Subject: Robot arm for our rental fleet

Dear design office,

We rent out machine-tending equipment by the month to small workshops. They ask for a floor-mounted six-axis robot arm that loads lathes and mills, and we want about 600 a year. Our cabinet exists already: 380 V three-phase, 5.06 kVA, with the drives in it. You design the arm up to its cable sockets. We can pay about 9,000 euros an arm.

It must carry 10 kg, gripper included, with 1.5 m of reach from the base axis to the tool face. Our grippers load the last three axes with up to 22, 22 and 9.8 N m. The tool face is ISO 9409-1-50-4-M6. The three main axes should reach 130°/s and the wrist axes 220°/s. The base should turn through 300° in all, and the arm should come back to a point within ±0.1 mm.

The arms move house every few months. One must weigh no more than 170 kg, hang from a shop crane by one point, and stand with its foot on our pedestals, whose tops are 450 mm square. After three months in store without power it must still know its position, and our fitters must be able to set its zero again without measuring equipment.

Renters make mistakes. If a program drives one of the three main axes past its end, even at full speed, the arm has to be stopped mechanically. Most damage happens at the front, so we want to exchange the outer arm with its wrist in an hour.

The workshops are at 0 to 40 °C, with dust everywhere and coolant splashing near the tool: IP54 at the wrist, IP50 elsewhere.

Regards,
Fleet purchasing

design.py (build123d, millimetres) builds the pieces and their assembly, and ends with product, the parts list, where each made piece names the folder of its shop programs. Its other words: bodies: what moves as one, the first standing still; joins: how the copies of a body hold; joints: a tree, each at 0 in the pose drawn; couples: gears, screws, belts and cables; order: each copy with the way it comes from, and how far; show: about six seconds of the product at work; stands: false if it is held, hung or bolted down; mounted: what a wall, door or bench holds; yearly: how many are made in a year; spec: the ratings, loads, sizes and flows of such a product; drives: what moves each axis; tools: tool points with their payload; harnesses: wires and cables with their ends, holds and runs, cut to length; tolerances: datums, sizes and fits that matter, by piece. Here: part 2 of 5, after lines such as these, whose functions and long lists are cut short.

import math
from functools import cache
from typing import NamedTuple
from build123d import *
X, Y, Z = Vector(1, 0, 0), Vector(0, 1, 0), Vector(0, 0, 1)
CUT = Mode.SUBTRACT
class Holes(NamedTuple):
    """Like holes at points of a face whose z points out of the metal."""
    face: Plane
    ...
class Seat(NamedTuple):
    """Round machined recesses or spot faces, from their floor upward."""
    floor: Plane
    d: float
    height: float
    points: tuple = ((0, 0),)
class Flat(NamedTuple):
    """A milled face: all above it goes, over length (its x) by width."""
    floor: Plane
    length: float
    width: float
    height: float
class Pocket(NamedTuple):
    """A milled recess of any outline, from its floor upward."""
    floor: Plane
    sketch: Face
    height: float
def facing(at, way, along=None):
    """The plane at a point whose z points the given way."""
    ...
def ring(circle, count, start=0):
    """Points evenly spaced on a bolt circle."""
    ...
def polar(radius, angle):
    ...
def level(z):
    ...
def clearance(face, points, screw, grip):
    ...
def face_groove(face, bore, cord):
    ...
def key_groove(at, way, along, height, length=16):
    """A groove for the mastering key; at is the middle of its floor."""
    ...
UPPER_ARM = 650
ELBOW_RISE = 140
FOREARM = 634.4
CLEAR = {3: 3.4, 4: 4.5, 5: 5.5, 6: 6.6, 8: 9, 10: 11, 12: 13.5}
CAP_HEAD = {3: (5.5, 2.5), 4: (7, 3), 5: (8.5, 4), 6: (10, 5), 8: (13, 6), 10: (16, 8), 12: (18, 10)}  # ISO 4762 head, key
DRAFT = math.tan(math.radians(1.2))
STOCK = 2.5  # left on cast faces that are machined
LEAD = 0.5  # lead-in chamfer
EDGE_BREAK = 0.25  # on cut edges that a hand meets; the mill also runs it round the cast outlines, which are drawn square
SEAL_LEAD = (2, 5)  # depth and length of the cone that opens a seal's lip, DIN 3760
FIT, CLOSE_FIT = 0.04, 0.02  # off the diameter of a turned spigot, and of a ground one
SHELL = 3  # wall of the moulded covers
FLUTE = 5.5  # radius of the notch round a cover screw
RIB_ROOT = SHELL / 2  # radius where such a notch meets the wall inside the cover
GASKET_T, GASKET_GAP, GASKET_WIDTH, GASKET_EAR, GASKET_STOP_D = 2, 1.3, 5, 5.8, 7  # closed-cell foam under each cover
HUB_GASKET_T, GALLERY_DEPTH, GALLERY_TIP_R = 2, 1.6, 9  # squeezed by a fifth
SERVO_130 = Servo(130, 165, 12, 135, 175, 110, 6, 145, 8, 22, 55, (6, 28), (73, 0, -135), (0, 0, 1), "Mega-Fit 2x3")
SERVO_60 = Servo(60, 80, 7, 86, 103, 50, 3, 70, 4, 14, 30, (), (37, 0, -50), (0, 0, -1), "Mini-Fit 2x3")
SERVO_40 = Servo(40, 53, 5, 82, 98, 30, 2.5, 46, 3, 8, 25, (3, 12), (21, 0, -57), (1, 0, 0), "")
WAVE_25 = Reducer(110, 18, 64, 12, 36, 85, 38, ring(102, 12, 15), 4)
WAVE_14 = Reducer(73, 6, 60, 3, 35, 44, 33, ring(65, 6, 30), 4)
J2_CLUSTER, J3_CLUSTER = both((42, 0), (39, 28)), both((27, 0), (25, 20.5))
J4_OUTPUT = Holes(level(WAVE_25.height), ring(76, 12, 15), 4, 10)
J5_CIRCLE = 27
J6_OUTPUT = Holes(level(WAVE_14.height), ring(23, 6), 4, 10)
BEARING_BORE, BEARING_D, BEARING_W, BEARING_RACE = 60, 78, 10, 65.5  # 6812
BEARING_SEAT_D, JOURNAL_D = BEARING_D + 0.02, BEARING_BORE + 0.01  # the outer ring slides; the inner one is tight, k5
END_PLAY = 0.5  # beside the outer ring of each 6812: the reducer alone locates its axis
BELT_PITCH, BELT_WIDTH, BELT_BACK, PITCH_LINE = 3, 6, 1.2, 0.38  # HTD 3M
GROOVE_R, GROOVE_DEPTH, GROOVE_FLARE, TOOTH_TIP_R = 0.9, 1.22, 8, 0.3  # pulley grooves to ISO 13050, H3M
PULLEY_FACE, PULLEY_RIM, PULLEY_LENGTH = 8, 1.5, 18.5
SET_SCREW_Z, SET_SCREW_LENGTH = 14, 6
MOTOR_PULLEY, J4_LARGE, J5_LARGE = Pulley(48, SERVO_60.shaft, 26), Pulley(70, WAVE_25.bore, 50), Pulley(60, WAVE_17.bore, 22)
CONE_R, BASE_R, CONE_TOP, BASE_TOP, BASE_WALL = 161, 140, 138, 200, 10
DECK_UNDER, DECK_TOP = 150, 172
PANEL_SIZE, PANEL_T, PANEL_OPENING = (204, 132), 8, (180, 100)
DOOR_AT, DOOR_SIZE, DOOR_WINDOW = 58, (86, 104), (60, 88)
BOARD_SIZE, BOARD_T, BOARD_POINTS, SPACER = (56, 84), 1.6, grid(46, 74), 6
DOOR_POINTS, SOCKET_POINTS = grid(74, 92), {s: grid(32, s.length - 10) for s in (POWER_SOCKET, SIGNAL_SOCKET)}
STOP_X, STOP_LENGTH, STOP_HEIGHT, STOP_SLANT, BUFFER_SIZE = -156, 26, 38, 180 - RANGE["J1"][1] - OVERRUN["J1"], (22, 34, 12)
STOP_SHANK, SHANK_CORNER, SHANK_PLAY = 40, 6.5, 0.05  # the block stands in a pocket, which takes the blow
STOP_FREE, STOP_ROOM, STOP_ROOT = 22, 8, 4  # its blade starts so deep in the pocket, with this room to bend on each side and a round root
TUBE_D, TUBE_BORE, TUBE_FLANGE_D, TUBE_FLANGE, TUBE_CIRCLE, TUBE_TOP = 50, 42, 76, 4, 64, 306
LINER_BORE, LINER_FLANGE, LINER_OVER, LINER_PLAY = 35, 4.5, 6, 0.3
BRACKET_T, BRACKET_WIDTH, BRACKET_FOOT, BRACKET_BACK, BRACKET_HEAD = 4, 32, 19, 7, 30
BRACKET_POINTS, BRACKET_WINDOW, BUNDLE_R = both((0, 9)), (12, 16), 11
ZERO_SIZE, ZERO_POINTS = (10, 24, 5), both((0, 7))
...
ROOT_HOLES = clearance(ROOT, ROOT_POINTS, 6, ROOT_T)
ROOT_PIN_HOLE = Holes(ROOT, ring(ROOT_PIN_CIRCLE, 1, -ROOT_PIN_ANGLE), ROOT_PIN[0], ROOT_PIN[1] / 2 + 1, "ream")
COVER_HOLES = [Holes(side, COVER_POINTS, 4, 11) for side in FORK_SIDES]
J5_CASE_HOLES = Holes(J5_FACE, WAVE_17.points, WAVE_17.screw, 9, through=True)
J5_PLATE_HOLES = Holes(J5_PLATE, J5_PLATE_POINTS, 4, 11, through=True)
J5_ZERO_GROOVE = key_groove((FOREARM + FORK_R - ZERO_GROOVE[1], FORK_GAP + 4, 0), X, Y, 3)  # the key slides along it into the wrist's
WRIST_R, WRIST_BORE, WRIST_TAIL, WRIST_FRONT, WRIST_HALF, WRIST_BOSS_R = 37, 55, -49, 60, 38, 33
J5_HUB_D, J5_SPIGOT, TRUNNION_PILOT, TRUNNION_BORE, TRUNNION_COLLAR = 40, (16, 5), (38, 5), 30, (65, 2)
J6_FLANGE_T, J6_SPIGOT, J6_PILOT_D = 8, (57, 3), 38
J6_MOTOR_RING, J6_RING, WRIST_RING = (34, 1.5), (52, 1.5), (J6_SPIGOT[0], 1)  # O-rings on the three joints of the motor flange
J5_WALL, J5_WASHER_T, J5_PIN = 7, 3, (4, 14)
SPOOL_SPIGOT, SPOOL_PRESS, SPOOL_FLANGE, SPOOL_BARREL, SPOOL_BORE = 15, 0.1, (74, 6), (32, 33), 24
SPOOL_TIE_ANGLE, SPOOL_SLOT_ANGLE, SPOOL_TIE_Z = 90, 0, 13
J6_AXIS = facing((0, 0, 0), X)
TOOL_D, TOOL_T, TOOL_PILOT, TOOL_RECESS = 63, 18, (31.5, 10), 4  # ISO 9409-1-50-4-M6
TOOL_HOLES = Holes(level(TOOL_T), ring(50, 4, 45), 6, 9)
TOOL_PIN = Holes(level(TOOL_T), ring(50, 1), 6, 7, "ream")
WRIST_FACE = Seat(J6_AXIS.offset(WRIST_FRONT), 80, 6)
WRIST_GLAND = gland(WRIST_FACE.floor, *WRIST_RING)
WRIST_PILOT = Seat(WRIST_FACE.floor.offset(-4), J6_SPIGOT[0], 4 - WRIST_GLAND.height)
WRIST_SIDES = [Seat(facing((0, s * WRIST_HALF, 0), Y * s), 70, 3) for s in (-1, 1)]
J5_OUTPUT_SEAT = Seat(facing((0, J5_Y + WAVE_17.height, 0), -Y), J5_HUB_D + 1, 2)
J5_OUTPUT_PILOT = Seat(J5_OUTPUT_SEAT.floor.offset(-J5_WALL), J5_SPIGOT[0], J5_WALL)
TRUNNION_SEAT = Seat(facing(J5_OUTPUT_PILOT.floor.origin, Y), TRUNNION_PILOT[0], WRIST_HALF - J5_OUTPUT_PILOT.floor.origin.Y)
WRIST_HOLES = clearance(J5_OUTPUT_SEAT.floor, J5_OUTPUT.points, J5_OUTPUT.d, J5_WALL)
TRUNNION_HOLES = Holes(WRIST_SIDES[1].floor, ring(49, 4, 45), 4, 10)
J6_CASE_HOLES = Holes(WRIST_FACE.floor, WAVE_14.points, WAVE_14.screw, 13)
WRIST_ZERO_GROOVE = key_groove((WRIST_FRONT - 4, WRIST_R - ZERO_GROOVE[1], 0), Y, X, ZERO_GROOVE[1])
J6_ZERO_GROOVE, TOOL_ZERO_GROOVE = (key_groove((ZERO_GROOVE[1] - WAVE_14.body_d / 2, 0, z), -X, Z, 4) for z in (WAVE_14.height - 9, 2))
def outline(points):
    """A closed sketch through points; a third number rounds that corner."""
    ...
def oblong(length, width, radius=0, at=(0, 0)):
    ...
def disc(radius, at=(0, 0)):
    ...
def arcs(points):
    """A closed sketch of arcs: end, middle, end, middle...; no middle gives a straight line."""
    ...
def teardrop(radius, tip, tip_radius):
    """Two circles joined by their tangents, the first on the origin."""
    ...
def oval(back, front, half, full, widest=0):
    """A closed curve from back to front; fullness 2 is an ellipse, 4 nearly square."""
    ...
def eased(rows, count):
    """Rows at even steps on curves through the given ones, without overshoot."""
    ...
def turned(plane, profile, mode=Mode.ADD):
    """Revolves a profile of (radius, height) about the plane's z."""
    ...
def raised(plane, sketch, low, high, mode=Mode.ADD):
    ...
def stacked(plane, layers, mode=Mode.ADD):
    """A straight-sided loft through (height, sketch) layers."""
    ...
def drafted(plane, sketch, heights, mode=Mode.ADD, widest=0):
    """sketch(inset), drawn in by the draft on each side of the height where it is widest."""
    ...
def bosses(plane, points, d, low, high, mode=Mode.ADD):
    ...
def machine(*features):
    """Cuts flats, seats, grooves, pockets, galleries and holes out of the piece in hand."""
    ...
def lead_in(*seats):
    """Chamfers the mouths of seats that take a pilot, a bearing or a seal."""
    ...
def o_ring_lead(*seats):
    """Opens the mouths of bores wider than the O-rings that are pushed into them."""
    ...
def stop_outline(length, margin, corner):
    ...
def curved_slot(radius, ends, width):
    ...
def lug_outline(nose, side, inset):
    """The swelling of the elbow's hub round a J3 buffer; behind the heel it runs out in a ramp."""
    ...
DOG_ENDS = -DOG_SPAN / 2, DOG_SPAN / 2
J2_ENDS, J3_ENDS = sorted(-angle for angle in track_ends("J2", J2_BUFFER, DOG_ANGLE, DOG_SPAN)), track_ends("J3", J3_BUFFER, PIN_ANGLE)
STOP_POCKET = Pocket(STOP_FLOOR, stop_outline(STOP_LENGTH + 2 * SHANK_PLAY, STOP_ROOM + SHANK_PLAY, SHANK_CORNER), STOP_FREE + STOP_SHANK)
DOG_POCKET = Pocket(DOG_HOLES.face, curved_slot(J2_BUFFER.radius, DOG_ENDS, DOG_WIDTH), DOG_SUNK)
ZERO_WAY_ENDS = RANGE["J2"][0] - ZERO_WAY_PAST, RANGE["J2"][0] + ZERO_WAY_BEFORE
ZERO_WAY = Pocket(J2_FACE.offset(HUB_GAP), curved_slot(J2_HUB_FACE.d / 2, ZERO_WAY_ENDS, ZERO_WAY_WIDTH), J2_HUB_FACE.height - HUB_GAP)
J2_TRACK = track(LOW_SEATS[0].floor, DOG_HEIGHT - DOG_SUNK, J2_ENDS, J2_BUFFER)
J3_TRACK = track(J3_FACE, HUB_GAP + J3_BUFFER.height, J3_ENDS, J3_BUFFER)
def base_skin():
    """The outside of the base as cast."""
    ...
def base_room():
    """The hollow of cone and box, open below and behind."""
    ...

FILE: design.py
def make_base():
    with BuildPart() as part:
        add(base_skin())
        add(base_room(), mode=CUT)
        machine(BASE_SOLE, BASE_RIM, BASE_REAR, DECK_FACE, CARRIER_SEAT, TUBE_SEAT, STOP_FACE, BASE_ZERO_FACE, NIPPLE_SEAT)
        machine(CASE_ROOM, TUBE_GLAND, J1_GALLERY, FLOOR_PLATE_SEAT, STOP_POCKET, STOP_SEAT, EARTH_SEAT)
        lead_in(CARRIER_SEAT, TUBE_SEAT)
        machine(ANCHOR_HOLES, FOOT_PINS, DECK_HOLES, TUBE_HOLES, EARTH_HOLE, FLOOR_PLATE_HOLES, GALLERY_WAY)
        machine(PANEL_HOLES, STOP_HOLE, BASE_ZERO_HOLES, NIPPLE_HOLE, NIPPLE_WAY)
    return part.part


# ---------------------------------------------------------------- turret

@cache
def tower(wall=0):
    """Neck, motor tub and hood as one flowing body; with a wall, the room inside it."""
    top = TOWER[-1][0]
    with BuildPart() as part:
        loft([level(z - wall * max(0, 1 - (top - z) / 90)) * oval(back + wall, front - wall, half - wall, TOWER_FULL, TOWER_WIDEST)
              for z, back, front, half in eased(TOWER, 26)])
    return part.part


def above_seam(lift=0):
    """The side view of all that lies on the hood's side of the seam."""
    corner = Vector(SEAM_X - lift * math.tan(math.radians(SEAM_SLOPE / 2)), SEAM_Z + lift)
    top = corner + Vector(polar(330, SEAM_SLOPE))
    return outline([(-260, corner.Y), (corner.X, corner.Y), (top.X, top.Y), (-260, top.Y)])


def keyhole(inset):
    """The shoulder drum with its cable duct on +x."""
    near, far = DRUM_R + LOBE_BLEND, LOBE_R + LOBE_BLEND
    u = (near ** 2 - far ** 2 + LOBE_REACH ** 2) / (2 * LOBE_REACH)
    blend, lobe = Vector(u, math.sqrt(near ** 2 - u ** 2)), Vector(LOBE_REACH, 0)
    to_drum, to_lobe = -blend.normalized(), (lobe - blend).normalized()
    waist = [blend + way * (LOBE_BLEND + inset) for way in (to_lobe, (to_lobe + to_drum).normalized(), to_drum)]
    return arcs([*waist, (inset - DRUM_R, 0), *[(p.X, -p.Y) for p in waist[::-1]], (LOBE_REACH + LOBE_R - inset, 0)])


@cache
def turret_skin():
    """The outside of the turret as cast, parted at y = 0."""
    port = TURRET_PORT.origin
    with BuildPart() as part:
        add(tower())
        turned(facing(J2_AXIS.origin, Y, Z), [(0, -150), (DRUM_R - 150 * DRAFT, -150), (DRUM_R, 0), (DRUM_R - 8, 150), (0, 150)])
        fillet(part.edges(Select.NEW), NECK_BLEND)
        drafted(Plane.XZ, lambda i: Pos(port.X, port.Z) * Rot(0, 0, RIB_SLOPE) * oblong(RIB_SIZE[0] - 2 * i, RIB_SIZE[1] - 2 * i, 4, RIB_AT), (80, -RIB_Y), widest=80)
        turned(J2_FACE, [(0, STOCK), (DRUM_R + 4, STOCK), (DRUM_R + 6, 80), (0, 80)], CUT)
        bosses(J2_AXIS, [(0, 0)], 300, DRUM_END, 160, CUT)
        drafted(J2_AXIS, lambda i: keyhole(i - 0.1), (0, DRUM_END + STOCK))
        stacked(Plane.XZ, [(y, above_seam(STOCK + (100 - abs(y)) * DRAFT)) for y in (-140, 0, 140)], CUT)
        turned(Plane.XY, [(0, SKIRT_Z - 6), (108, SKIRT_Z - 6), (BASE_R, SKIRT_Z - STOCK), (BASE_R, RIM_Z - 2), (RIM_R, RIM_Z + 1, 2),
                          (RIM_R, RIM_TOP, 3), (95, RIM_TOP + 9), (0, RIM_TOP + 9)])
        drafted(Plane.XZ, lambda i: arcs([(port.X + PORT_R + 1 - i, port.Z), (port.X, port.Z + PORT_R + 1 - i), (port.X - PORT_R - 1 + i, port.Z), None,
                                          (port.X - PORT_R - 1 + i, RIM_Z + 8), None, (port.X + PORT_R + 1 - i, RIM_Z + 8), None]),
                (80, 1.5 - port.Y), widest=80)  # pad of the conduit flange
        for x, width, y in RIM_PADS:
            drafted(Plane.XZ, lambda i: oblong(width - 2 * i, 34 - 2 * i, 4, (x, RIM_TOP + 11)), (80, -y), widest=80)
        drafted(Plane.XZ, lambda i: oblong(26 - 2 * i, 62 - 2 * i, 2, (LUG_X - 13, SKIRT_Z + 29)), (-LUG_HALF, 0, LUG_HALF))  # stop lug
        root = [(BASE_R - 10, LUG_HALF + 11), (BASE_R - 3.5, LUG_HALF + 11), (BASE_R - 0.4, LUG_HALF + 0.3, LUG_BLEND), (BASE_R + 10, LUG_HALF - 2)]
        raised(Plane.XY, outline(mirrored(root)), SKIRT_Z - 1, RIM_Z + 4)
        drafted(TURRET_ZERO, lambda i: oblong(40 - 2 * i, 34 - 2 * i, 4, (10, 0)), (-10, STOCK))
    return part.part


@cache
def turret_room():
    """The motor rooms and the two greased gear rooms."""
    pinion = facing((J1_MOTOR_X, 0, 0), Z)
    with BuildPart() as part:
        add(tower(TURRET_WALL))
        turned(Plane.XY, [(0, 240), (170, 240), (170, 256), (91, 256, 5), (91, 297, 12), (48, 297, 4), (44, TUBE_TOP + 1), (0, TUBE_TOP + 1)], CUT)
        turned(pinion, [(0, 240), (40, 240), (40, 284), (62, 304), (0, 304)], CUT)
        raised(J1_MOTOR_FACE.floor, oblong(124, 124, 10), -17, STOCK, CUT)
        raised(pinion, oblong(60, 46, 8, (-58, 0)), 240, 312, CUT)
        bosses(J1_MOTOR_HOLES.face, J1_MOTOR_HOLES.points, 20, -27, -5, CUT)
        raised(TURRET_BRACKET, oblong(16, 34, 7), -26, STOCK, CUT)
        bosses(J1_VENT_SEAT.floor, [(0, 0)], 18, -8, STOCK, CUT)
        bosses(HOOD_HOLES.face, [(u - 1, v * 1.03) for u, v in HOOD_HOLES.points], 19, -24, 12, CUT)
        bosses(SEAM, HOOD_TOP_HOLE.points, 18, -20, 12, CUT)
        bosses(J2_AXIS, [(0, 0)], 2 * DRUM_R - 2, -130, 130, CUT)
        bosses(J2_FACE, [(0, 0)], J2_HUB_FACE.d + 16, -9, 40, CUT)
        raised(J2_FACE, curved_slot(J2_HUB_FACE.d / 2, ZERO_WAY_ENDS, ZERO_WAY_WIDTH + 14), -TURRET_WALL, 40, CUT)  # wall behind the zero block's way
        bosses(GREASE_SEAT.floor, [(0, 0)], 30, -75, 0, CUT)
        turned(J2_AXIS, [(0, -92), (64.5, -92), (64.5, -64.5), (58, -64.5), (58, -55, 3), (90, -55, 6), (90, -33, 6), (52.5, -33, 2),
                         (52.5, J2_MOTOR_Y + STOCK), (82, J2_MOTOR_Y + STOCK), (85, J2_MOTOR_Y - 3), (DRUM_R - 10.5, J2_MOTOR_Y - 3, 3),
                         (DRUM_R - 10.5, 40), (0, 40)])
        raised(J2_AXIS, keyhole(10), 25, DRUM_END + 10)
        bosses(SHOULDER_CAP_HOLES.face, SHOULDER_CAP_HOLES.points, 13, -22, 12, CUT)
        turned(Plane.XY, [(0, 190), (110.5, 190), (110.5, 215.5), (91.5, 215.5), (91.5, 235.5), (82, 235.5), (82, 288, 5), (50, 288),
                          (47, J1_BEARING_Z - STOCK), (36.5, J1_BEARING_Z - STOCK), (36.5, 291.5), (28, 291.5), (28, 312), (0, 312)])
        turned(pinion, [(0, 250), (30, 250, 6), (30, 290), (52.5, 310), (52.5, 326), (0, 326)])
        bosses(GREASE_SEAT.floor, [(0, 0)], 14, -80, -48)
        bosses(TURRET_PORT, [(0, 0)], PORT_BORE, -40, 10)
    return part.part


def make_turret(edge_break=EDGE_BREAK):
    with BuildPart() as part:
        add(turret_skin())
        add(turret_room(), mode=CUT)
        raised(Plane.XZ, above_seam(), -140, 140, CUT)
        machine(SKIRT_FACE, J1_FLANGE_SEAT, J1_PILOT, J1_BOSS_FACE, J1_BEARING_SEAT, J1_SEAL_SEAT, J1_MOTOR_FACE, BRACKET_FACE)
        machine(J2_HUB_FACE, J2_PILOT, J2_MOTOR_FACE, DRUM_FACE, TURRET_PORT_FACE, TURRET_ZERO_FACE, J1_ZERO_GROOVE, GREASE_SEAT, J2_DRAIN_SEAT)
        machine(DOG_POCKET, ZERO_WAY, J1_VENT_SEAT, EYEBOLT_SEAT, J1_MOTOR_GLAND, J2_MOTOR_GLAND)
        machine(J1_MOTOR_PILOT, J2_MOTOR_PILOT)
        lead_in(J1_BEARING_SEAT, J1_SEAL_SEAT, J1_MOTOR_PILOT, J2_MOTOR_PILOT)
        o_ring_lead(J1_PILOT, J2_PILOT)
        machine(J1_CASE_HOLES, J1_MOTOR_HOLES, J2_CASE_HOLES, J2_MOTOR_HOLES, SHOULDER_CAP_HOLES, HOOD_HOLES, HOOD_TOP_HOLE, EYEBOLT_HOLE)
        machine(TURRET_PORT_HOLES, TURRET_BRACKET_HOLES, TURRET_ZERO_HOLES, J1_GREASE_HOLE, J1_GREASE_WAY, J1_VENT_HOLE, J2_DRAIN_HOLE, DOG_HOLES)
        if edge_break:  # round the skirt
            chamfer(part.edges().filter_by(GeomType.CIRCLE).group_by(Axis.Z)[0].sort_by(SortBy.RADIUS)[-1], edge_break)
    return part.part


# ---------------------------------------------------------------- upper arm

def arm_outline(inset):
    """Both hubs, joined by a hollow arc in front and a slightly bowed one behind."""
    low, top, points = Vector(0, 0), Vector(0, UPPER_ARM), []
    for radius, side in ((ARM_FRONT_R, 1), (ARM_REAR_R, -1)):
        near, far = radius + side * ARM_LOW_R, radius + side * ARM_TOP_R
        v = (near ** 2 - far ** 2 + UPPER_ARM ** 2) / (2 * UPPER_ARM)
        centre = Vector(math.sqrt(near ** 2 - v ** 2), v)
        points += [centre + (p - centre).normalized() * (radius + side * inset) for p in (low, top / 2, top)[::side]]
        points.append((0, UPPER_ARM + ARM_TOP_R - inset) if side > 0 else (0, inset - ARM_LOW_R))
    return arcs(points)


def kidney(cluster, margin):
    """The outline round a cluster of three screws."""
    middle, first, last = cluster
    with BuildSketch() as sketch:
        SlotArc(Edge.make_three_point_arc(first, middle, last), 2 * margin)
    return sketch.face()

@cache
def arm_skin():
    """The outside of the upper arm as cast."""
    hubs = ((LOW_SEATS, ARM_LOW_R), (TOP_SEATS, ARM_TOP_R))
    with BuildPart() as part:
        for seats, radius in hubs:  # blends from the back into the hubs
            turned(facing((0, ARM_BACK, seats[0].floor.origin.Z), Y), [(0, -7), (radius + 24, -7), (radius + 24, -0.5), (radius + 1, 2, 14), (radius - 3, 18), (0, 18)])
        drafted(Plane.XZ, lambda i: arm_outline(i + 2), (-ARM_PARTING, 90), Mode.INTERSECT, -ARM_PARTING)
        stacked(Plane.XZ, [(-ARM_BACK, arm_outline(5)), (-ARM_PARTING, arm_outline(0)),
                           (-ARM_FACE - ARM_BEVEL, arm_outline(1.4)), (-ARM_FACE, arm_outline(ARM_BEVEL))])
        for seats, radius in hubs:
            end = seats[0].floor.origin.Y + STOCK - ARM_PARTING
            turned(facing((0, ARM_PARTING, seats[0].floor.origin.Z), Y), [(0, -4), (radius - 0.4, -4), (radius - 1.4, end), (0, end)])
        drafted(facing((0, ARM_PARTING, UPPER_ARM), Y), lambda i: teardrop(60 - i, PIN_HOLE.points[0], PIN_EAR_R - i), (-10, 0, end - 0.5))  # ear of the stop pin
        loft([level(z) * disc(radius, (x, ARM_FACE + 21)) for z, x, radius in ARM_RIB])
        for u, v in ARM_PADS:
            turned(facing((u, ARM_FACE, v), -Y), [(0, -1), (ARM_PAD_D / 2 + 2, -1), (ARM_PAD_D / 2 - 2.5, 6.5), (0, 6.5)])
        for zero in ARM_ZEROS:
            at = zero.origin
            drafted(Plane.XZ, lambda i: oblong(14 - 2 * i, 30 - 2 * i, 3, (at.X + STOCK - 7, at.Z)), (-ARM_PARTING + 3, -ARM_PARTING, -at.Y - 6), widest=-ARM_PARTING)
        for seats, _ in hubs:  # recesses for the reducers, with their stock
            _, flange, case, carrier = seats
            step = (flange.floor.origin - carrier.floor.origin).Y + STOCK
            turned(carrier.floor, [(0, STOCK), (carrier.d / 2 - 4, STOCK), (carrier.d / 2 - 3, 3 + STOCK), (case.d / 2 - 3, 3 + STOCK), (case.d / 2 - 2, step),
                                   (flange.d / 2 - 3, step), (flange.d / 2 - 1.5, 60), (0, 60)], CUT)
    return part.part


@cache
def arm_room():
    """The two pockets and the cable way between them."""
    with BuildPart() as part:
        raised(Plane.XZ, arm_outline(ARM_WALL + 1), -ARM_BACK + ARM_WALL - 1, -ARM_FACE - ARM_WALL)
        chamfer(part.edges().filter_by(Plane.XZ), 5)
        raised(Plane.XY, oblong(400, 500), 98, 562, Mode.INTERSECT)
        for clamp, way in zip(CLAMPS, (-1, 1)):  # each conduit clamp is pushed home against four studs
            bosses(clamp, [(u, way * v) for u, v in CLAMP_NEST], CLAMP_STUD_D, -1, 6, CUT)
        for pad, (radius, tip, tip_radius), cluster, washer, plug, seats in (
                (LOW_PAD, LOW_POCKET, J2_CLUSTER, J2_WASHER, ARM_GREASE_HOLES[0], LOW_SEATS),
                (TOP_PAD, TOP_POCKET, J3_CLUSTER, J3_WASHER, ARM_GREASE_HOLES[1], TOP_SEATS)):
            mouth = pad.origin.Y - ARM_FACE
            drafted(pad, lambda i: teardrop(radius - i, tip, tip_radius - i), (-3, mouth + 6), widest=mouth + 6)
            with BuildPart(mode=Mode.PRIVATE) as well:  # the floor drops beside the hub to let the conduit in
                bosses(pad, [tip], 2 * tip_radius - 4, pad.origin.Y - ARM_BACK + ARM_WALL + 2, 0)
                bosses(pad, [(0, 0)], seats[2].d + 14, -50, 1, CUT)
            add(well.part)
            for angle in (0, 180):
                raised(pad, Rot(0, 0, angle) * kidney(cluster, washer[0] + 2), -4, STOCK, CUT)
            bosses(pad, plug.points, 18, -4, STOCK, CUT)
        raised(ARM_EARTH_SEAT.floor, oblong(16, 36, 7, (0, -10)), -12, STOCK, CUT)  # boss of the earth screw, joined to the hub
    return part.part


def make_upper_arm():
    with BuildPart() as part:
        add(arm_skin())
        add(arm_room(), mode=CUT)
        machine(*LOW_SEATS, *TOP_SEATS, *PAD_FACES, ARM_PAD_FACES, CLAMP_SPOTS, *ARM_ZERO_FACES)
        machine(J2_GALLERY, J3_GALLERY, J2_TRACK, ARM_EARTH_SEAT)
        lead_in(LOW_SEATS[-1], TOP_SEATS[-1])
        machine(*ARM_HOLES, *ARM_GREASE_HOLES, ARM_PAD_HOLES, CLAMP_HOLES, FIXTURE_HOLES, *ARM_ZERO_HOLES, ARM_EARTH_HOLE, PIN_HOLE)
    return part.part


# ---------------------------------------------------------------- elbow housing

@cache
def head(wall=0):
    """The housing round J4: its sections fan out from the nose to the slanted rear rim."""
    with BuildPart() as part:
        loft([facing((x, 0, ELBOW_RISE), -X.rotate(Axis.Y, tilt), Z.rotate(Axis.Y, tilt)) * oval(wall - below, above - wall, half - wall, full)
              for x, tilt, below, above, half, full in eased(HEAD, 13)])
    return part.part


def ridge(plane, lift):
    """Takes away all over a cast face that lies across the parting, leaving it draft to both sides."""
    across = Plane(plane.origin, x_dir=Y, z_dir=Y.cross(plane.z_dir))
    raised(across, outline([(-100, lift - 100 * DRAFT), (0, lift), (100, lift - 100 * DRAFT), (100, 90), (-100, 90)]), -150, 150, CUT)


@cache
def elbow_skin():
    """The outside of the elbow housing as cast, parted at y = 0."""
    port, pad = ELBOW_PORT.origin, TOP_PAD_FACE.floor.origin
    with BuildPart() as part:
        add(head())
        with BuildSketch(Plane((0, 0, 0), x_dir=-Z, z_dir=X)):
            with BuildLine():
                Spline(*HUB)
                Polyline(HUB[-1], (0, HUB[-1][1]), (0, HUB[0][1]), HUB[0])
            make_face()
        revolve(axis=Axis.Y)
        fillet(part.edges(Select.NEW), HUB_BLEND)
        stacked(facing(port, -Y), [(-66, oval(-54, 104, 56, 2)), (STOCK, oval(-PORT_R, PORT_R - 2, PORT_R, 2))])  # boss of the conduit flange
        fillet(part.edges(Select.NEW), PORT_BLEND)
        turned(facing(ELBOW_DRUM.origin, Y, -Z), [(0, 1), (ELBOW_DRUM_R + 1, 1), (ELBOW_DRUM_R - 1.1, ELBOW_DRUM_END + STOCK), (0, ELBOW_DRUM_END + STOCK)])
        raised(STUD_TOP, teardrop(STUD_R, (0, 16), STUD_R + 0.6), -22, 0)
        ridge(REAR, STOCK + 2)
        ridge(NOSE_FACE.floor, STOCK + 1.5)
        drafted(Plane.XZ, lambda i: oblong(20 - 2 * i, 30 - 2 * i, 2, (pad.X, pad.Z + STOCK - 15)), (-36, 0, 36))
        drafted(Plane.XZ, lambda i: oblong(16 - 2 * i, 30 - 2 * i, 2, (ELBOW_ZERO.origin.X - 6, 0)), (45, -J3_Y - 1), widest=45)
        for angle, side in zip(J3_ENDS, (-1, 1)):  # lugs that house the J3 buffers
            drafted(Plane.XZ, lambda i: lug_outline(angle, side, i), (10, -J3_Y - HUB_GAP), widest=10)
    return part.part


@cache
def elbow_room():
    """The room for the J3 and J4 motors."""
    with BuildPart() as part:
        add(head(ELBOW_WALL))
        raised(J4_AXIS, oblong(300, 300), J4_WALL_X, 140, CUT)
        ridge(REAR, 25)
        turned(facing((0, 0, 0), Y, -Z), [(0, -50), (73, -50, 5), (HUB_R - 9, -30, 15), (HUB_R - 9, 8, 8), (60, 28), (0, 28)])
        bosses(ELBOW_DRUM, [(0, 0)], 2 * (ELBOW_DRUM_R - ELBOW_WALL) - 2, 2, ELBOW_DRUM_END + 10)
        turned(J3_AXIS, [(0, -95), (101, -95), (101, -66), (93, -58), (71, -56), (54, -52), (52, J3_MOTOR_Y + STOCK), (0, J3_MOTOR_Y + STOCK)], CUT)
        bosses(ELBOW_CAP_HOLES.face, ELBOW_CAP_HOLES.points, 13, -22, 12, CUT)
        bosses(REAR, REAR_CAP_HOLES.points, 14, -20, 30, CUT)
        bosses(J4_PLATE, J4_PLATE_POINTS, 14, J4_PLATE_X - J4_WALL_X - 1, STOCK, CUT)
        bosses(TOP_PAD_HOLES.face, TOP_PAD_HOLES.points, 16, -20, 0, CUT)
        turned(J3_AXIS, [(0, -98), (53, -98), (53, -64.5), (32.5, -64.5), (32.5, -20), (0, -20)])
        turned(J4_AXIS, [(0, J4_WALL_X - 1), (40, J4_WALL_X - 1), (40, J4_SEAT_X + STOCK), (52.5, J4_SEAT_X + STOCK), (52.5, 132), (0, 132)])
        turned(ELBOW_PORT, [(0, 10), (PORT_BORE / 2, 10), (PORT_BORE / 2, -9, 4), (PORT_R - 5, -16, 5), (PORT_R - 3, -50), (0, -50)])
    return part.part


def make_elbow_housing():
    with BuildPart() as part:
        add(elbow_skin())
        add(elbow_room(), mode=CUT)
        machine(NOSE_FACE, J4_SEAT, J3_HUB_FACE, J3_PILOT, J3_MOTOR_FACE, J3_MOTOR_PILOT, J3_MOTOR_GLAND, ELBOW_DRUM_FACE)
        machine(REAR_FACE, ELBOW_PORT_FACE, J4_PLATE_SPOTS, TOP_PAD_FACE, ELBOW_ZERO_FACE, J3_DRAIN_SEAT, J3_TRACK, J4_ZERO_GROOVE)
        lead_in(J4_SEAT, J3_MOTOR_PILOT)
        o_ring_lead(J3_PILOT)
        machine(J3_CASE_HOLES, J3_MOTOR_HOLES, J4_CASE_HOLES, J4_PLATE_HOLES, ELBOW_CAP_HOLES, REAR_CAP_HOLES)
        machine(ELBOW_PORT_HOLES, TOP_PAD_HOLES, ELBOW_ZERO_HOLES, J3_DRAIN_HOLE, J3_DRAIN_WAY)
    return part.part


# ---------------------------------------------------------------- forearm

def fork_outline(inset, shorter=0):
    """The side view of the fork and its covers: round at J5, tapering to a smaller round at the tail."""
    tail, drop = Vector(FORK_TAIL + shorter, 0), FORK_R - FORK_TAIL_R
    sweep_r = FORK_TAIL_R + ((FORK_STRAIGHT - tail.X) ** 2 + drop ** 2) / (2 * drop)
    centre = Vector(FORK_STRAIGHT, FORK_R - sweep_r)
    way = (tail - centre).normalized()
    flank = [centre + w * (sweep_r - inset) for w in (Y, (Y + way).normalized(), way)]
    half = FORK_R - inset
    return arcs([*flank, (tail.X - FORK_TAIL_R + inset, 0), *[(p.X, -p.Y) for p in flank[::-1]], None,
                 (FOREARM, -half), (FOREARM + half, 0), (FOREARM, half), None])


def slot_outline(wall=0):
    """The side view of the gap between the tines."""
    half = [(FOREARM + 80, 75), (SLOT_MOUTH - 12 - 2 * wall, 75), (SLOT_MOUTH - 12 - 2 * wall, 64), (SLOT_X - wall, SLOT_FLAT - wall / 2, 8)]
    return outline(half + [(p[0], -p[1], *p[2:]) for p in half[::-1]])


def neck(wall=0):
    """Flares the tube into the fork."""
    loft([facing((x, 0, 0), X, Z) * oval(wall - high, high - wall, wide - wall, full) for x, wide, high, full in eased(NECK, 9)])


@cache
def forearm_skin():
    """The outside of the forearm as cast, parted at y = 0, before the gap is cored."""
    with BuildPart() as part:
        turned(facing((0, 0, 0), X, Z), [(0, ROOT_X + 5), (TUBE_R, ROOT_X + 5), (TUBE_R, NECK[0][0] + 14), (0, NECK[0][0] + 14)])
        for y, z in ROOT_NOTCHES.points:
            turned(facing((0, y, z), X, Vector(0, y, z)), [(0, ROOT_X), (FLUTE_R, ROOT_X), (FLUTE_R, FLUTE_END, 6), (0, FLUTE_END)], CUT)
        turned(facing((ROOT_X, 0, 0), X, Z), [(0, -6), (25, -6), (ROOT_R, -STOCK), (ROOT_R, ROOT_T + 4, 4), (TUBE_R + 1, ROOT_T + 12, 8),
                                              (TUBE_R - 1, ROOT_T + 19), (40, ROOT_T + 20), (0, ROOT_T + 20)])
        neck()
        drafted(Plane.XZ, lambda i: fork_outline(i - FORK_HALF * DRAFT), (-FORK_HALF - STOCK, 0, FORK_HALF + STOCK))
    return part.part


@cache
def forearm_room():
    """The tube's bore, the J5 motor's bay and the bays under both covers."""
    with BuildPart() as part:
        raised(Plane.XZ, fork_outline(FORE_WALL), -FORK_HALF - 10, FORK_HALF + 10)
        neck(FORE_WALL)
        raised(Plane.XZ, slot_outline(FORE_WALL), -FORK_GAP - FORE_WALL, FORK_GAP + FORE_WALL, CUT)
        raised(J5_PLATE, oblong(400, 200, at=(100, 0)), -11, -3, CUT)
        bosses(J5_PLATE, J5_PLATE_POINTS, 14, -4, STOCK, CUT)
        bosses(Plane.XZ, [(FOREARM, 0)], 2 * FORK_R - 8, -90, 90, CUT)
        for side in FORK_SIDES:
            bosses(side, COVER_POINTS, 11, -26, 12, CUT)
        raised(J5_PLATE, outline(J5_WINDOW), -12, 0)
        turned(J6_AXIS, [(0, ROOT_X - 12), (27.5, ROOT_X - 12), (27.5, ROOT_X + 16), (TUBE_R - 11, ROOT_X + 24, 6), (TUBE_R - 11, 400), (0, 400)])
        turned(facing((FOREARM, 0, 0), Y), [(0, -82), (37.5, -82), (37.5, J5_Y - STOCK), (28.5, J5_Y - STOCK), (28.5, 0), (33.5, 0),
                                            (33.5, J5_BEARING_Y + STOCK), (36.5, J5_BEARING_Y + STOCK), (36.5, 82), (0, 82)])
        raised(Plane.XZ, slot_outline(), -FORK_GAP, FORK_GAP)
    return part.part


def make_forearm():
    with BuildPart() as part:
        add(forearm_skin())
        add(forearm_room(), mode=CUT)
        machine(ROOT_FACE, ROOT_PILOT, ROOT_NOTCHES, *FORK_FACES, J5_SEAT, J5_THROAT, J5_BEARING_SEAT, J5_SEAL_SEAT, J5_PLATE_SPOTS)
        lead_in(ROOT_PILOT, J5_SEAT, J5_THROAT, J5_BEARING_SEAT, J5_SEAL_SEAT)
        machine(ROOT_HOLES, ROOT_PIN_HOLE, *COVER_HOLES, J5_CASE_HOLES, J5_PLATE_HOLES, J5_ZERO_GROOVE)
    return part.part


# ---------------------------------------------------------------- wrist body

# The J5 dowel stands in a radial slot, so that the pilot alone centres
WRIST_PIN_SLOT = Pocket(J5_OUTPUT_PILOT.floor.offset(-1), oblong(J5_PIN[0] + CLOSE_FIT, J5_PIN[0] + 1, 1.8, (0, -J5_CIRCLE / 2)), J5_WALL + 1)


@cache
def wrist_skin():
    """The outside of the wrist body as cast, parted at y = 0."""
    side = WRIST_HALF + STOCK
    with BuildPart() as part:
        turned(facing((0, 0, 0), X, Z), [(0, WRIST_TAIL - 2), (WRIST_R - 2, WRIST_TAIL + 2, 12), (WRIST_R - 2, 25, 30), (WRIST_R, 40, 30), (WRIST_R, WRIST_FRONT + STOCK),
                                         (0, WRIST_FRONT + 6)])
        turned(J3_AXIS, [(0, -side), (WRIST_BOSS_R - 1, -side), (WRIST_BOSS_R, 0), (WRIST_BOSS_R - 1, side), (0, side)])
    return part.part


@cache
def wrist_room():
    """The J6 motor's room and the way for its leads."""
    with BuildPart() as part:
        turned(facing((0, 0, 0), X, Z), [(0, WRIST_TAIL + 5), (WRIST_BORE / 2, WRIST_TAIL + 6, 7), (WRIST_BORE / 2, WRIST_FRONT + 10), (0, WRIST_FRONT + 10)])
        bosses(J3_AXIS, [(0, 0)], TRUNNION_PILOT[0] - 2 * STOCK, 0, WRIST_HALF + 8)
    return part.part


def make_wrist_body():
    with BuildPart() as part:
        add(wrist_skin())
        add(wrist_room(), mode=CUT)
        machine(WRIST_FACE, WRIST_GLAND, WRIST_PILOT, *WRIST_SIDES, J5_OUTPUT_SEAT, J5_OUTPUT_PILOT, TRUNNION_SEAT, WRIST_ZERO_GROOVE)
        lead_in(J5_OUTPUT_PILOT, TRUNNION_SEAT)
        machine(WRIST_HOLES, WRIST_PIN_SLOT, TRUNNION_HOLES, J6_CASE_HOLES)
    return part.part


# ---------------------------------------------------------------- moulded covers: each form gives the outside, or with a wall the inside

def flutes(holes, outward, wall, height, blend_into=None):
    """Notches in which the screws of a cover sit, or with a wall the ribs that they make inside, their roots blended into the form given."""
    for point in holes.points:
        way = Vector(outward(*point)).normalized() * 30
        loft([holes.face.offset(h) * Pos(*point) * teardrop(FLUTE + wall + h * DRAFT, way, FLUTE + wall + 4 + h * DRAFT)
              for h in (-6 if wall else SHELL, height / 2, height)], mode=CUT)
        if wall and blend_into:
            fillet(blend_into.edges(Select.NEW).filter_by(lambda edge: holes.face.to_local_coords(edge.center()).Z > 1 - wall), RIB_ROOT)


def on_rim(holes):
    return clearance(Plane.XY, holes.points, holes.d, SHELL)


def gasket_stops(holes):
    """Collars under the rim: they take the screws' force and set the gasket's squeeze."""
    with BuildPart() as part:
        for d, mode in ((GASKET_STOP_D, Mode.ADD), (CLEAR[4], CUT)):
            bosses(holes.face, holes.points, d, -GASKET_GAP, 0, mode)
    return part.part


def moulded(form, *holes):
    add(form(0))
    add(form(SHELL), mode=CUT)
    machine(*[clearance(h.face.offset(SHELL), h.points, 4, SHELL) for h in holes])
    add(gasket_stops(holes[0]))


HOOD_BOLTS, HOOD_TOP_BOLT = (clearance(h.face.offset(GASKET_GAP), h.points, h.d, SHELL) for h in (HOOD_HOLES, HOOD_TOP_HOLE))


@cache
def hood_form(wall):
    with BuildPart() as part:
        add(tower(wall))
        raised(Plane.XZ, above_seam(GASKET_GAP - wall), -140, 140, Mode.INTERSECT)
        flutes(HOOD_BOLTS, lambda u, v: (-30, v), wall, 220, part)
        flutes(HOOD_TOP_BOLT, lambda u, v: (1, 0), wall, 50, part)
    return part.part


def make_turret_hood():
    with BuildPart() as part:
        moulded(hood_form, HOOD_BOLTS, HOOD_TOP_BOLT)
    return part.part


@cache
def shoulder_cap_form(wall):
    with BuildPart() as part:
        drafted(Plane.XY, lambda i: keyhole(i + wall), (-wall, SHOULDER_CAP - wall), widest=-DRUM_END)
        fillet(part.faces().sort_by(Axis.Z)[-1].edges(), 8 - wall)
        flutes(on_rim(SHOULDER_CAP_HOLES), lambda u, v: (u, v), wall, SHOULDER_CAP + 1, part)
    return part.part


def make_shoulder_cap():
    with BuildPart() as part:
        moulded(shoulder_cap_form, on_rim(SHOULDER_CAP_HOLES))
    return part.part


@cache
def elbow_cap_form(wall):
    radius = ELBOW_DRUM_R - 1 - wall
    with BuildPart() as part:
        turned(Plane.XY, [(0, -wall), (radius, -wall), (radius - 0.5, ELBOW_CAP - wall, 6 - wall), (0, ELBOW_CAP - wall)])
        flutes(on_rim(ELBOW_CAP_HOLES), lambda u, v: (u, v), wall, ELBOW_CAP + 1, part)
    return part.part


def make_elbow_cap():
    with BuildPart() as part:
        moulded(elbow_cap_form, on_rim(ELBOW_CAP_HOLES))
    return part.part


@cache
def rear_cap_form(wall):
    top = REAR_CAP[-1][0]
    with BuildPart() as part:
        loft([level(h - wall * (0.25 + 0.65 * h / top)) * oval(below + 0.95 * wall, above - 0.95 * wall, half - 0.95 * wall, HEAD[-2][5], -13 * h / top)
              for h, below, above, half in eased(REAR_CAP, 11)])
        flutes(on_rim(REAR_CAP_HOLES), lambda u, v: (u / 3, v), wall, top)
    return part.part


def make_rear_cap():
    with BuildPart() as part:
        moulded(rear_cap_form, on_rim(REAR_CAP_HOLES))
    return part.part


@cache
def fork_cover_form(wall):
    with BuildPart() as part:
        stacked(Plane.XY, [(-wall, fork_outline(wall)), (5 - wall / 3, fork_outline(wall + 0.3)),
                           (FORK_COVER - wall, fork_outline(COVER_BEVEL + wall / 2, 17))])
        fillet(part.faces().sort_by(Axis.Z)[-1].edges(), 5 - wall)
        flutes(on_rim(COVER_HOLES[0]), lambda u, v: (u - min(max(u, FORK_TAIL), FOREARM), v), wall, FORK_COVER + 1)
    return part.part


def make_fork_cover():
    with BuildPart() as part:
        moulded(fork_cover_form, on_rim(COVER_HOLES[0]))
    return part.part


# ---------------------------------------------------------------- gears and bought pulleys

def gear_outline(teeth):
    """Involute teeth of 20 degrees, one of them on +x."""
    pitch_r, pressure = MODULE * teeth / 2, math.radians(20)
    base_r, root_r, tip_r = pitch_r * math.cos(pressure), pitch_r - 1.25 * MODULE, pitch_r + MODULE

    def half_tooth(r):
        roll = math.acos(min(base_r / r, 1))
        return math.degrees((math.pi * MODULE / 2 - BACKLASH) / (2 * pitch_r) + math.tan(pressure) - pressure - math.tan(roll) + roll)

    flank = [root_r, None, pitch_r - 0.85 * MODULE, pitch_r, tip_r]
    return arcs([r and polar(r, 360 * k / teeth + side * half_tooth(r)) for k in range(teeth) for side in (-1, 1) for r in flank[::-side] + [None]])


GEAR_HOLES = clearance(level(GEAR_WEB), GEAR_POINTS, 5, GEAR_WEB)
KEYWAY_TO = SERVO_130.shaft / 2 + 2.8  # DIN 6885


def make_centre_gear():  # both gears keep their hobbed flanks, each thinned by BACKLASH to allow for the quench
    with BuildPart() as part:
        raised(Plane.XY, gear_outline(GEAR_TEETH), 0, GEAR_WIDTH)
        turned(Plane.XY, [(0, 0), (GEAR_BORE / 2 + LEAD, 0), (GEAR_BORE / 2, LEAD), (GEAR_BORE / 2, GEAR_WEB), (GEAR_RECESS / 2, GEAR_WEB),
                          (GEAR_RECESS / 2, GEAR_WIDTH), (0, GEAR_WIDTH)], CUT)
        machine(GEAR_HOLES)
    return part.part


def make_pinion():
    bore = SERVO_130.shaft / 2
    with BuildPart() as part:
        raised(Plane.XY, gear_outline(PINION_TEETH), 0, PINION_WIDTH)
        raised(Plane.XY, disc(PINION_HUB / 2), PINION_WIDTH, PINION_LENGTH)
        turned(Plane.XY, [(0, 0), (bore, 0), (bore, PINION_LENGTH - LEAD), (bore + LEAD, PINION_LENGTH), (0, PINION_LENGTH)], CUT)
        raised(Plane.XY, oblong(KEYWAY_TO, SERVO_130.key[0], at=(KEYWAY_TO / 2, 0)), 0, PINION_LENGTH, CUT)
    return part.part


def tip_radius(pulley):
    return pulley.teeth * BELT_PITCH / (2 * math.pi) - PITCH_LINE

def pulley_profile(pulley):
    """Flange and hub, and the bore."""
    tip, hub, bore, rim = tip_radius(pulley), pulley.hub_d / 2, pulley.bore / 2, PULLEY_FACE + PULLEY_RIM
    return ([(tip + 2, PULLEY_FACE), (tip + 2, rim), (hub, rim), (hub, PULLEY_LENGTH - LEAD), (hub - LEAD, PULLEY_LENGTH)],
            [(bore + LEAD, 0), (bore, LEAD), (bore, PULLEY_LENGTH - LEAD), (bore + LEAD, PULLEY_LENGTH)])


def set_screw_holes(pulley):
    return [Holes(facing(way * pulley.hub_d / 2 + Z * SET_SCREW_Z, way), [(0, 0)], 4, (pulley.hub_d - pulley.bore) / 2 + 1, through=True) for way in (X, Y)]


def lathe_work(profile, belled=False):
    """Outside and bore, each from the bottom up; a belled bore has radii in place of its two chamfers."""
    outside, bore = profile
    if belled:
        low, high = ((r, z, mouth - r) for (mouth, z), (r, _) in (bore[:2], bore[:-3:-1]))
        bore = [low, *bore[2:-2], high]
    turned(facing((0, 0, 0), Z, -X), outside + bore[::-1])


def pulley_outline(pulley):
    """Grooves with round roots and flared flanks, between teeth with rounded tips."""
    tip = tip_radius(pulley)
    centre, along, across = Vector(tip - GROOVE_DEPTH + GROOVE_R, 0), Vector(polar(1, GROOVE_FLARE)), Vector(polar(1, GROOVE_FLARE + 90))
    start = centre + across * (GROOVE_R + TOOTH_TIP_R)
    corner = start + along * (math.sqrt((tip - TOOTH_TIP_R) ** 2 - start.dot(across) ** 2) - start.dot(along))
    flank = [centre + across * GROOVE_R, None, *[corner + way.normalized() * TOOTH_TIP_R for way in (-across, corner.normalized() - across, corner)]]
    pitch = [*[p and Vector(p.X, -p.Y) for p in flank[::-1]], centre - X * GROOVE_R, *flank, Vector(polar(tip, 180 / pulley.teeth))]
    return arcs([p and p.rotate(Axis.Z, 360 * k / pulley.teeth) for k in range(pulley.teeth) for p in pitch])


def make_pulley(pulley):
    outside, bore = pulley_profile(pulley)
    with BuildPart() as part:
        raised(Plane.XY, pulley_outline(pulley), 0, PULLEY_FACE)
        lathe_work((outside, [(0, PULLEY_FACE), (0, PULLEY_LENGTH)]))
        turned(facing((0, 0, 0), Z, -X), [(0, 0), *bore, (0, PULLEY_LENGTH)], CUT)
        machine(*set_screw_holes(pulley))
    return part.part


def make_motor_pulley():
    return make_pulley(MOTOR_PULLEY)


def make_j4_pulley():
    return make_pulley(J4_LARGE)


def make_j5_pulley():
    return make_pulley(J5_LARGE)


# ---------------------------------------------------------------- turned pieces

def steps(low, *lands, lead=LEAD):
    """A stepped profile from low up through (diameter, top) lands, chamfered at both ends; a bore's lead is negative."""
    points = []
    for d, top in lands:
        points += [(d / 2, low), (d / 2, top)]
        low = top
    (r0, z0), (r1, z1) = points[0], points[-1]
    return [(r0 - lead, z0), (r0, z0 + abs(lead)), *points[1:-1], (r1, z1 - abs(lead)), (r1 - lead, z1)]


def broken(profile, *corners):
    """A stepped profile with a chamfer on the top edges of these (diameter, top) lands."""
    return [point for r, z in profile for point in ([(r, z - EDGE_BREAK), (r - EDGE_BREAK, z)] if (2 * r, z) in corners else [(r, z)])]


RING_RIM, FITTING_LANDS = (2 * NOSE_R, RING_T), [(FITTING_D, FITTING_T), (58, 12)]
TUBE_LENGTH, RING_TOP = TUBE_TOP - DECK_UNDER, RING_T + RING_SPIGOT[1]
TRUNNION_LENGTH = J5_BEARING_Y + BEARING_W + END_PLAY + TRUNNION_COLLAR[1] - WRIST_HALF
CABLE_TUBE = (steps(-TUBE_FLANGE, (TUBE_FLANGE_D, 0), (TUBE_D - FIT, TUBE_LENGTH), lead=1)[:-2]
              + [((TUBE_D - FIT) / 2, TUBE_LENGTH - SEAL_LEAD[1]), (TUBE_D / 2 - SEAL_LEAD[0], TUBE_LENGTH)],
              steps(-TUBE_FLANGE, (TUBE_BORE, TUBE_LENGTH), lead=-1))
LINER_TOP = TUBE_FLANGE + TUBE_LENGTH + LINER_OVER
TUBE_LINER = (steps(-LINER_FLANGE, (TUBE_FLANGE_D, 0), (TUBE_BORE - LINER_PLAY, LINER_TOP)), steps(-LINER_FLANGE, (LINER_BORE, LINER_TOP), lead=-2.5))
GUARD_TUBE = (steps(-GUARD_LENGTH, (GUARD_D - 0.2, 0), GUARD_FLANGE, lead=0.3), steps(-GUARD_LENGTH, (GUARD_BORE, GUARD_FLANGE[1]), lead=-1.8))
LEAD_SPOOL = (steps(-SPOOL_SPIGOT, (TRUNNION_BORE + SPOOL_PRESS, 0), SPOOL_FLANGE, SPOOL_BARREL),
              steps(-SPOOL_SPIGOT, (SPOOL_BORE, SPOOL_BARREL[1]), lead=-1))
FOREARM_RING = (broken(steps(0, RING_RIM, (RING_SPIGOT[0] - FIT, RING_TOP)), RING_RIM), steps(0, (WAVE_25.output_d, RING_RECESS), (GUARD_D, RING_TOP), lead=-LEAD))
TRUNNION_STEPS = steps(-TRUNNION_PILOT[1], (TRUNNION_PILOT[0] - CLOSE_FIT, 0), (JOURNAL_D, TRUNNION_LENGTH - TRUNNION_COLLAR[1]), (TRUNNION_COLLAR[0], TRUNNION_LENGTH))
TRUNNION = (TRUNNION_STEPS[:3] + [(BEARING_BORE / 2 - SEAL_LEAD[0], 0), (JOURNAL_D / 2, SEAL_LEAD[1])] + TRUNNION_STEPS[4:],
            steps(-TRUNNION_PILOT[1], (GROMMET_HOLE, PLUG_PLATE_T - TRUNNION_PILOT[1]), (TRUNNION_BORE, TRUNNION_LENGTH), lead=-1))
J6_MOTOR_FLANGE = (steps(-J6_SPIGOT[1], (J6_SPIGOT[0] - FIT, 0), (WAVE_14.flange_d, J6_FLANGE_T)),
                   steps(-J6_SPIGOT[1], (SERVO_40.pilot, J6_FLANGE_T - WAVE_14.back - 0.5), (J6_PILOT_D, J6_FLANGE_T), lead=-LEAD))
TOOL_FLANGE = (steps(0, (TOOL_D, TOOL_T)), steps(0, (WAVE_14.output_d, TOOL_RECESS), (14, TOOL_T - TOOL_PILOT[1]), (TOOL_PILOT[0], TOOL_T), lead=-LEAD))
CONDUIT_FLANGE = (broken(steps(0, *FITTING_LANDS, (51, FITTING_LENGTH), lead=1), *FITTING_LANDS),
                  [(CONDUIT_SEAL_COLLAR / 2 + 1, z) for z in (0, GALLERY_DEPTH)]
                  + [(CONDUIT_D / 2 + r, z) for r, z in ((1.2, GALLERY_DEPTH), (0.2, GALLERY_DEPTH + 2), (0.2, FITTING_LENGTH - 2.5), (-BARB, FITTING_LENGTH - 2.5),
                                                         (-BARB, FITTING_LENGTH - 2), (0.4, FITTING_LENGTH))])

CABLE_TUBE_HOLES = clearance(facing((0, 0, -TUBE_FLANGE), -Z), TUBE_HOLES.points, 4, TUBE_FLANGE)
LINER_THREADS = Holes(CABLE_TUBE_HOLES.face, ring(TUBE_CIRCLE, 2), 4, TUBE_FLANGE, through=True)
LINER_HOLES = clearance(facing((0, 0, -LINER_FLANGE), -Z), LINER_THREADS.points, 4, LINER_FLANGE)
LINER_HEAD_HOLES = LINER_HOLES._replace(points=TUBE_HOLES.points, d=CAP_HEAD[4][0] + 1)
SPOOL_SINKS = Seat(facing((0, 0, 4.5), -Z), CAP_HEAD[4][0] + 1, 4.5, TRUNNION_HOLES.points)  # the trunnion's screw heads key the spool
SPOOL_SLOT = Flat(facing((*polar(SPOOL_BORE / 2, SPOOL_SLOT_ANGLE), SPOOL_FLANGE[1]), Z, X.rotate(Axis.Z, SPOOL_SLOT_ANGLE)), 24, 12, SPOOL_BARREL[1] - SPOOL_FLANGE[1])
SPOOL_TIE_HOLES = Holes(facing((*polar(SPOOL_BARREL[0] / 2, SPOOL_TIE_ANGLE), SPOOL_TIE_Z), X.rotate(Axis.Z, SPOOL_TIE_ANGLE), Z), ring(8, 2), 3.4, 5, "drill", True)
GUARD_HOLES = clearance(level(GUARD_FLANGE[1]), GUARD_POINTS, 3, GUARD_FLANGE[1])
RING_SINKS = Seat(level(RING_T - RING_SINK), 8, RING_SINK, J4_OUTPUT.points)
RING_HOLES = clearance(RING_SINKS.floor, J4_OUTPUT.points, 4, RING_T - RING_SINK - RING_RECESS)
RING_THREADS = Holes(level(RING_T), ROOT_POINTS, 6, RING_T, through=True)
RING_PIN_HOLE = Holes(level(RING_T), ring(ROOT_PIN_CIRCLE, 1, ROOT_PIN_ANGLE), ROOT_PIN[0], ROOT_PIN[1] / 2, "ream")
GUARD_THREADS = Holes(level(RING_TOP), GUARD_POINTS, 3, RING_TOP - RING_RECESS, through=True)
RING_ZERO_GROOVE = key_groove((NOSE_R - ZERO_GROOVE[1], 0, RING_T / 2), X, Z, ZERO_GROOVE[1], RING_T + 6)
TRUNNION_BOLTS = clearance(level(TRUNNION_LENGTH), TRUNNION_HOLES.points, 4, TRUNNION_LENGTH)
J6_FLANGE_HOLES = clearance(facing((0, 0, 0), -Z), WAVE_14.points, 4, J6_FLANGE_T)
J6_MOTOR_HOLES = Holes(facing((0, 0, -J6_SPIGOT[1]), -Z), ring(SERVO_40.circle, 4, 45), 3, 7.5)  # blind, as grease stands behind them
J6_GROOVES = [face_groove(J6_MOTOR_HOLES.face, *J6_MOTOR_RING), face_groove(level(J6_FLANGE_T), *J6_RING)]
TOOL_BOLTS = clearance(level(TOOL_T - TOOL_PILOT[1]), J6_OUTPUT.points, 4, TOOL_T - TOOL_PILOT[1] - TOOL_RECESS)
FITTING_HOLES = clearance(level(FITTING_T), PORT_POINTS, 4, FITTING_T)


def make_cable_tube():
    with BuildPart() as part:
        lathe_work(CABLE_TUBE)
        machine(CABLE_TUBE_HOLES, LINER_THREADS)
    return part.part


def make_tube_liner():  # the harness twists in it, clear of the steel tube and its rims
    with BuildPart() as part:
        lathe_work(TUBE_LINER, belled=True)
        machine(LINER_HOLES, LINER_HEAD_HOLES)
    return part.part


def make_lead_spool():  # the J6 leads come out through its slot, are tied to its barrel and wind on it as J5 turns
    with BuildPart() as part:
        lathe_work(LEAD_SPOOL, belled=True)
        machine(SPOOL_SINKS, SPOOL_SLOT, SPOOL_TIE_HOLES)
    return part.part


def make_guard_tube():
    with BuildPart() as part:
        lathe_work(GUARD_TUBE, belled=True)
        machine(GUARD_HOLES)
    return part.part


def make_forearm_ring():
    with BuildPart() as part:
        lathe_work(FOREARM_RING)
        machine(RING_SINKS, RING_HOLES, RING_THREADS, RING_PIN_HOLE, GUARD_THREADS, RING_ZERO_GROOVE)
    return part.part


def make_trunnion():
    with BuildPart() as part:
        lathe_work(TRUNNION)
        machine(TRUNNION_BOLTS)
    return part.part


def make_j6_motor_flange():
    with BuildPart() as part:
        lathe_work(J6_MOTOR_FLANGE)
        machine(J6_FLANGE_HOLES, J6_MOTOR_HOLES, *J6_GROOVES)
    return part.part


def make_tool_flange():
    with BuildPart() as part:
        lathe_work(TOOL_FLANGE)
        machine(TOOL_BOLTS, TOOL_HOLES, TOOL_PIN, TOOL_ZERO_GROOVE)
    return part.part


def make_conduit_flange():
    with BuildPart() as part:
        lathe_work(CONDUIT_FLANGE)
        machine(FITTING_HOLES)
    return part.part


# ---------------------------------------------------------------- milled pieces

STOP_THREAD = Holes(facing((-STOP_LENGTH / 2, 0, -STOP_FREE - STOP_SHANK / 2), -X), STOP_HOLE.points, 8, 16)
DOG_SINKS = Seat(level(DOG_GRIP), 9.5, DOG_HEIGHT - DOG_GRIP, DOG_HOLES.points)
DOG_BOLTS = clearance(DOG_SINKS.floor, DOG_HOLES.points, DOG_HOLES.d, DOG_GRIP)
ZERO_BOLTS = clearance(level(ZERO_SIZE[2]), ZERO_POINTS, 4, ZERO_SIZE[2])
BLOCK_CORNER = 2


def stop_shank_outline():
    return stop_outline(STOP_LENGTH, STOP_ROOM, SHANK_CORNER)


def stop_blade_outline():
    return stop_outline(BUFFER_SIZE[0], 0, BLOCK_CORNER)


def make_stop_block():
    """The pads stop a slow run-in. At full speed the soft blade bends and spares the castings, and the block is then renewed."""
    with BuildPart() as part:
        raised(Plane.XY, oblong(2 * STOP_LENGTH, 2 * STOP_LENGTH), -STOP_POCKET.height, -STOP_FREE)
        raised(Plane.XY, stop_blade_outline(), -STOP_FREE - 1, STOP_HEIGHT)
        fillet(part.edges(Select.NEW), STOP_ROOT)
        raised(Plane.XY, stop_shank_outline(), -STOP_POCKET.height, STOP_HEIGHT, Mode.INTERSECT)
        machine(STOP_THREAD)
    return part.part


def track_buffer_blank(buffer):
    half, angles = buffer.width / 2, (0, buffer.span / 2, buffer.span)
    return arcs([*[polar(buffer.radius + half, a) for a in angles], Vector(buffer.radius, half).rotate(Axis.Z, buffer.span),
                 *[polar(buffer.radius - half, a) for a in angles[::-1]], None])


def make_track_buffer(buffer):
    with BuildPart() as part:
        raised(Plane.XY, track_buffer_blank(buffer), 0, buffer.height)
    return part.part


def make_j2_buffer():
    return make_track_buffer(J2_BUFFER)


def make_j3_buffer():
    return make_track_buffer(J3_BUFFER)


def dog_outline():
    return curved_slot(J2_BUFFER.radius, DOG_ENDS, DOG_WIDTH - 2 * SHANK_PLAY)


def make_stop_dog():
    with BuildPart() as part:
        raised(Plane.XY, dog_outline(), 0, DOG_HEIGHT)
        machine(DOG_SINKS, DOG_BOLTS)
    return part.part


def make_zero_block():
    with BuildPart() as part:
        with BuildSketch():
            RectangleRounded(*ZERO_SIZE[:2], BLOCK_CORNER)
        extrude(amount=ZERO_SIZE[2])
        with BuildSketch(level(ZERO_SIZE[2])):
            Rectangle(ZERO_SIZE[0], ZERO_GROOVE[0])
        extrude(amount=-ZERO_GROOVE[1], mode=CUT)
        machine(ZERO_BOLTS)
    return part.part


def saddle(rib=0):
    with BuildSketch() as sketch:
        RectangleRounded(CLAMP_SIZE[0], CLAMP_SIZE[2], BLOCK_CORNER, align=(Align.CENTER, Align.MIN))
        SlotCenterToCenter(CONDUIT_D - 2 * CLAMP_SQUEEZE, CONDUIT_D - 2 * rib, rotation=90, mode=CUT)
    return sketch.face()


def make_conduit_clamp():
    half = CLAMP_SIZE[1] / 2
    with BuildPart() as part:
        raised(Plane.XZ, saddle(), -half, half)
        for k in range(1, CLAMP_RIBS + 1):
            raised(Plane.XZ.offset(k * CONDUIT_PITCH - half), saddle(CLAMP_RIB), -CLAMP_RIB, 0)
        machine(CLAMP_THREADS)
    return part.part


# ---------------------------------------------------------------- sheet pieces

PANEL_BOLTS = clearance(level(PANEL_T), PANEL_HOLES.points, 5, PANEL_T)
DOOR_THREADS = Holes(level(PANEL_T), [(DOOR_AT + u, v) for u, v in DOOR_POINTS], 4, PANEL_T, through=True)
SOCKET_THREADS = Holes(level(PANEL_T), [(socket.at + u, v) for socket, points in SOCKET_POINTS.items() for u, v in points], 4, PANEL_T, through=True)
DOOR_BOLTS = clearance(level(PANEL_T), DOOR_POINTS, 4, PANEL_T)
SPACER_THREADS = Holes(facing((0, 0, 0), -Z), BOARD_POINTS, 3, 4.8)
MOTOR_THREADS = Holes(level(PLATE_T), ring(SERVO_60.circle, 4, 45), 4, PLATE_T, through=True)
J4_POST_THREADS, J5_POST_THREADS = MOTOR_THREADS._replace(points=J4_POSTS), MOTOR_THREADS._replace(points=[CLIP_POST, *J5_POSTS], d=5)
BRACKET_THREADS = Holes(facing((0, 0, 0), -Z), BRACKET_POINTS, 4, BRACKET_T, through=True)
J4_PLATE_HALF = [(-31, 31, 7), (-16, 31), (-4, 47, 4), (36, 47), (50, 51, 4), (63, 51, 5), (63, 37, 5), (36, 35, 3)]  # the notch shows both spans of the belt
J5_PLATE_OUTLINE = [(-77, 20, 6), (-77, 6, 6), (-63, -17, 4), (-42, -31, 5), (30, -31), (43, -40, 4), (61, -40, 4), (61, 40, 4), (43, 40, 4), (30, 31), (-31, 31, 5)]
ELBOW_PLUG_PLATE_HALF = [(47, 51, 5), (66, 51, 5), (126, 44, 5)]
FORK_PLUG_PLATE_OUTLINE = [(-65, 8, 4), (-65, -20, 4), (-46, -33, 4), (45, -33, 4), (45, -18, 4), (28, -18, 4), (18, -24, 4), (-18, -24, 4), (-30, -16, 4), (-30, 8, 4)]


def mirrored(half):
    return [(u, -v, *radius) for u, v, *radius in half] + half[::-1]
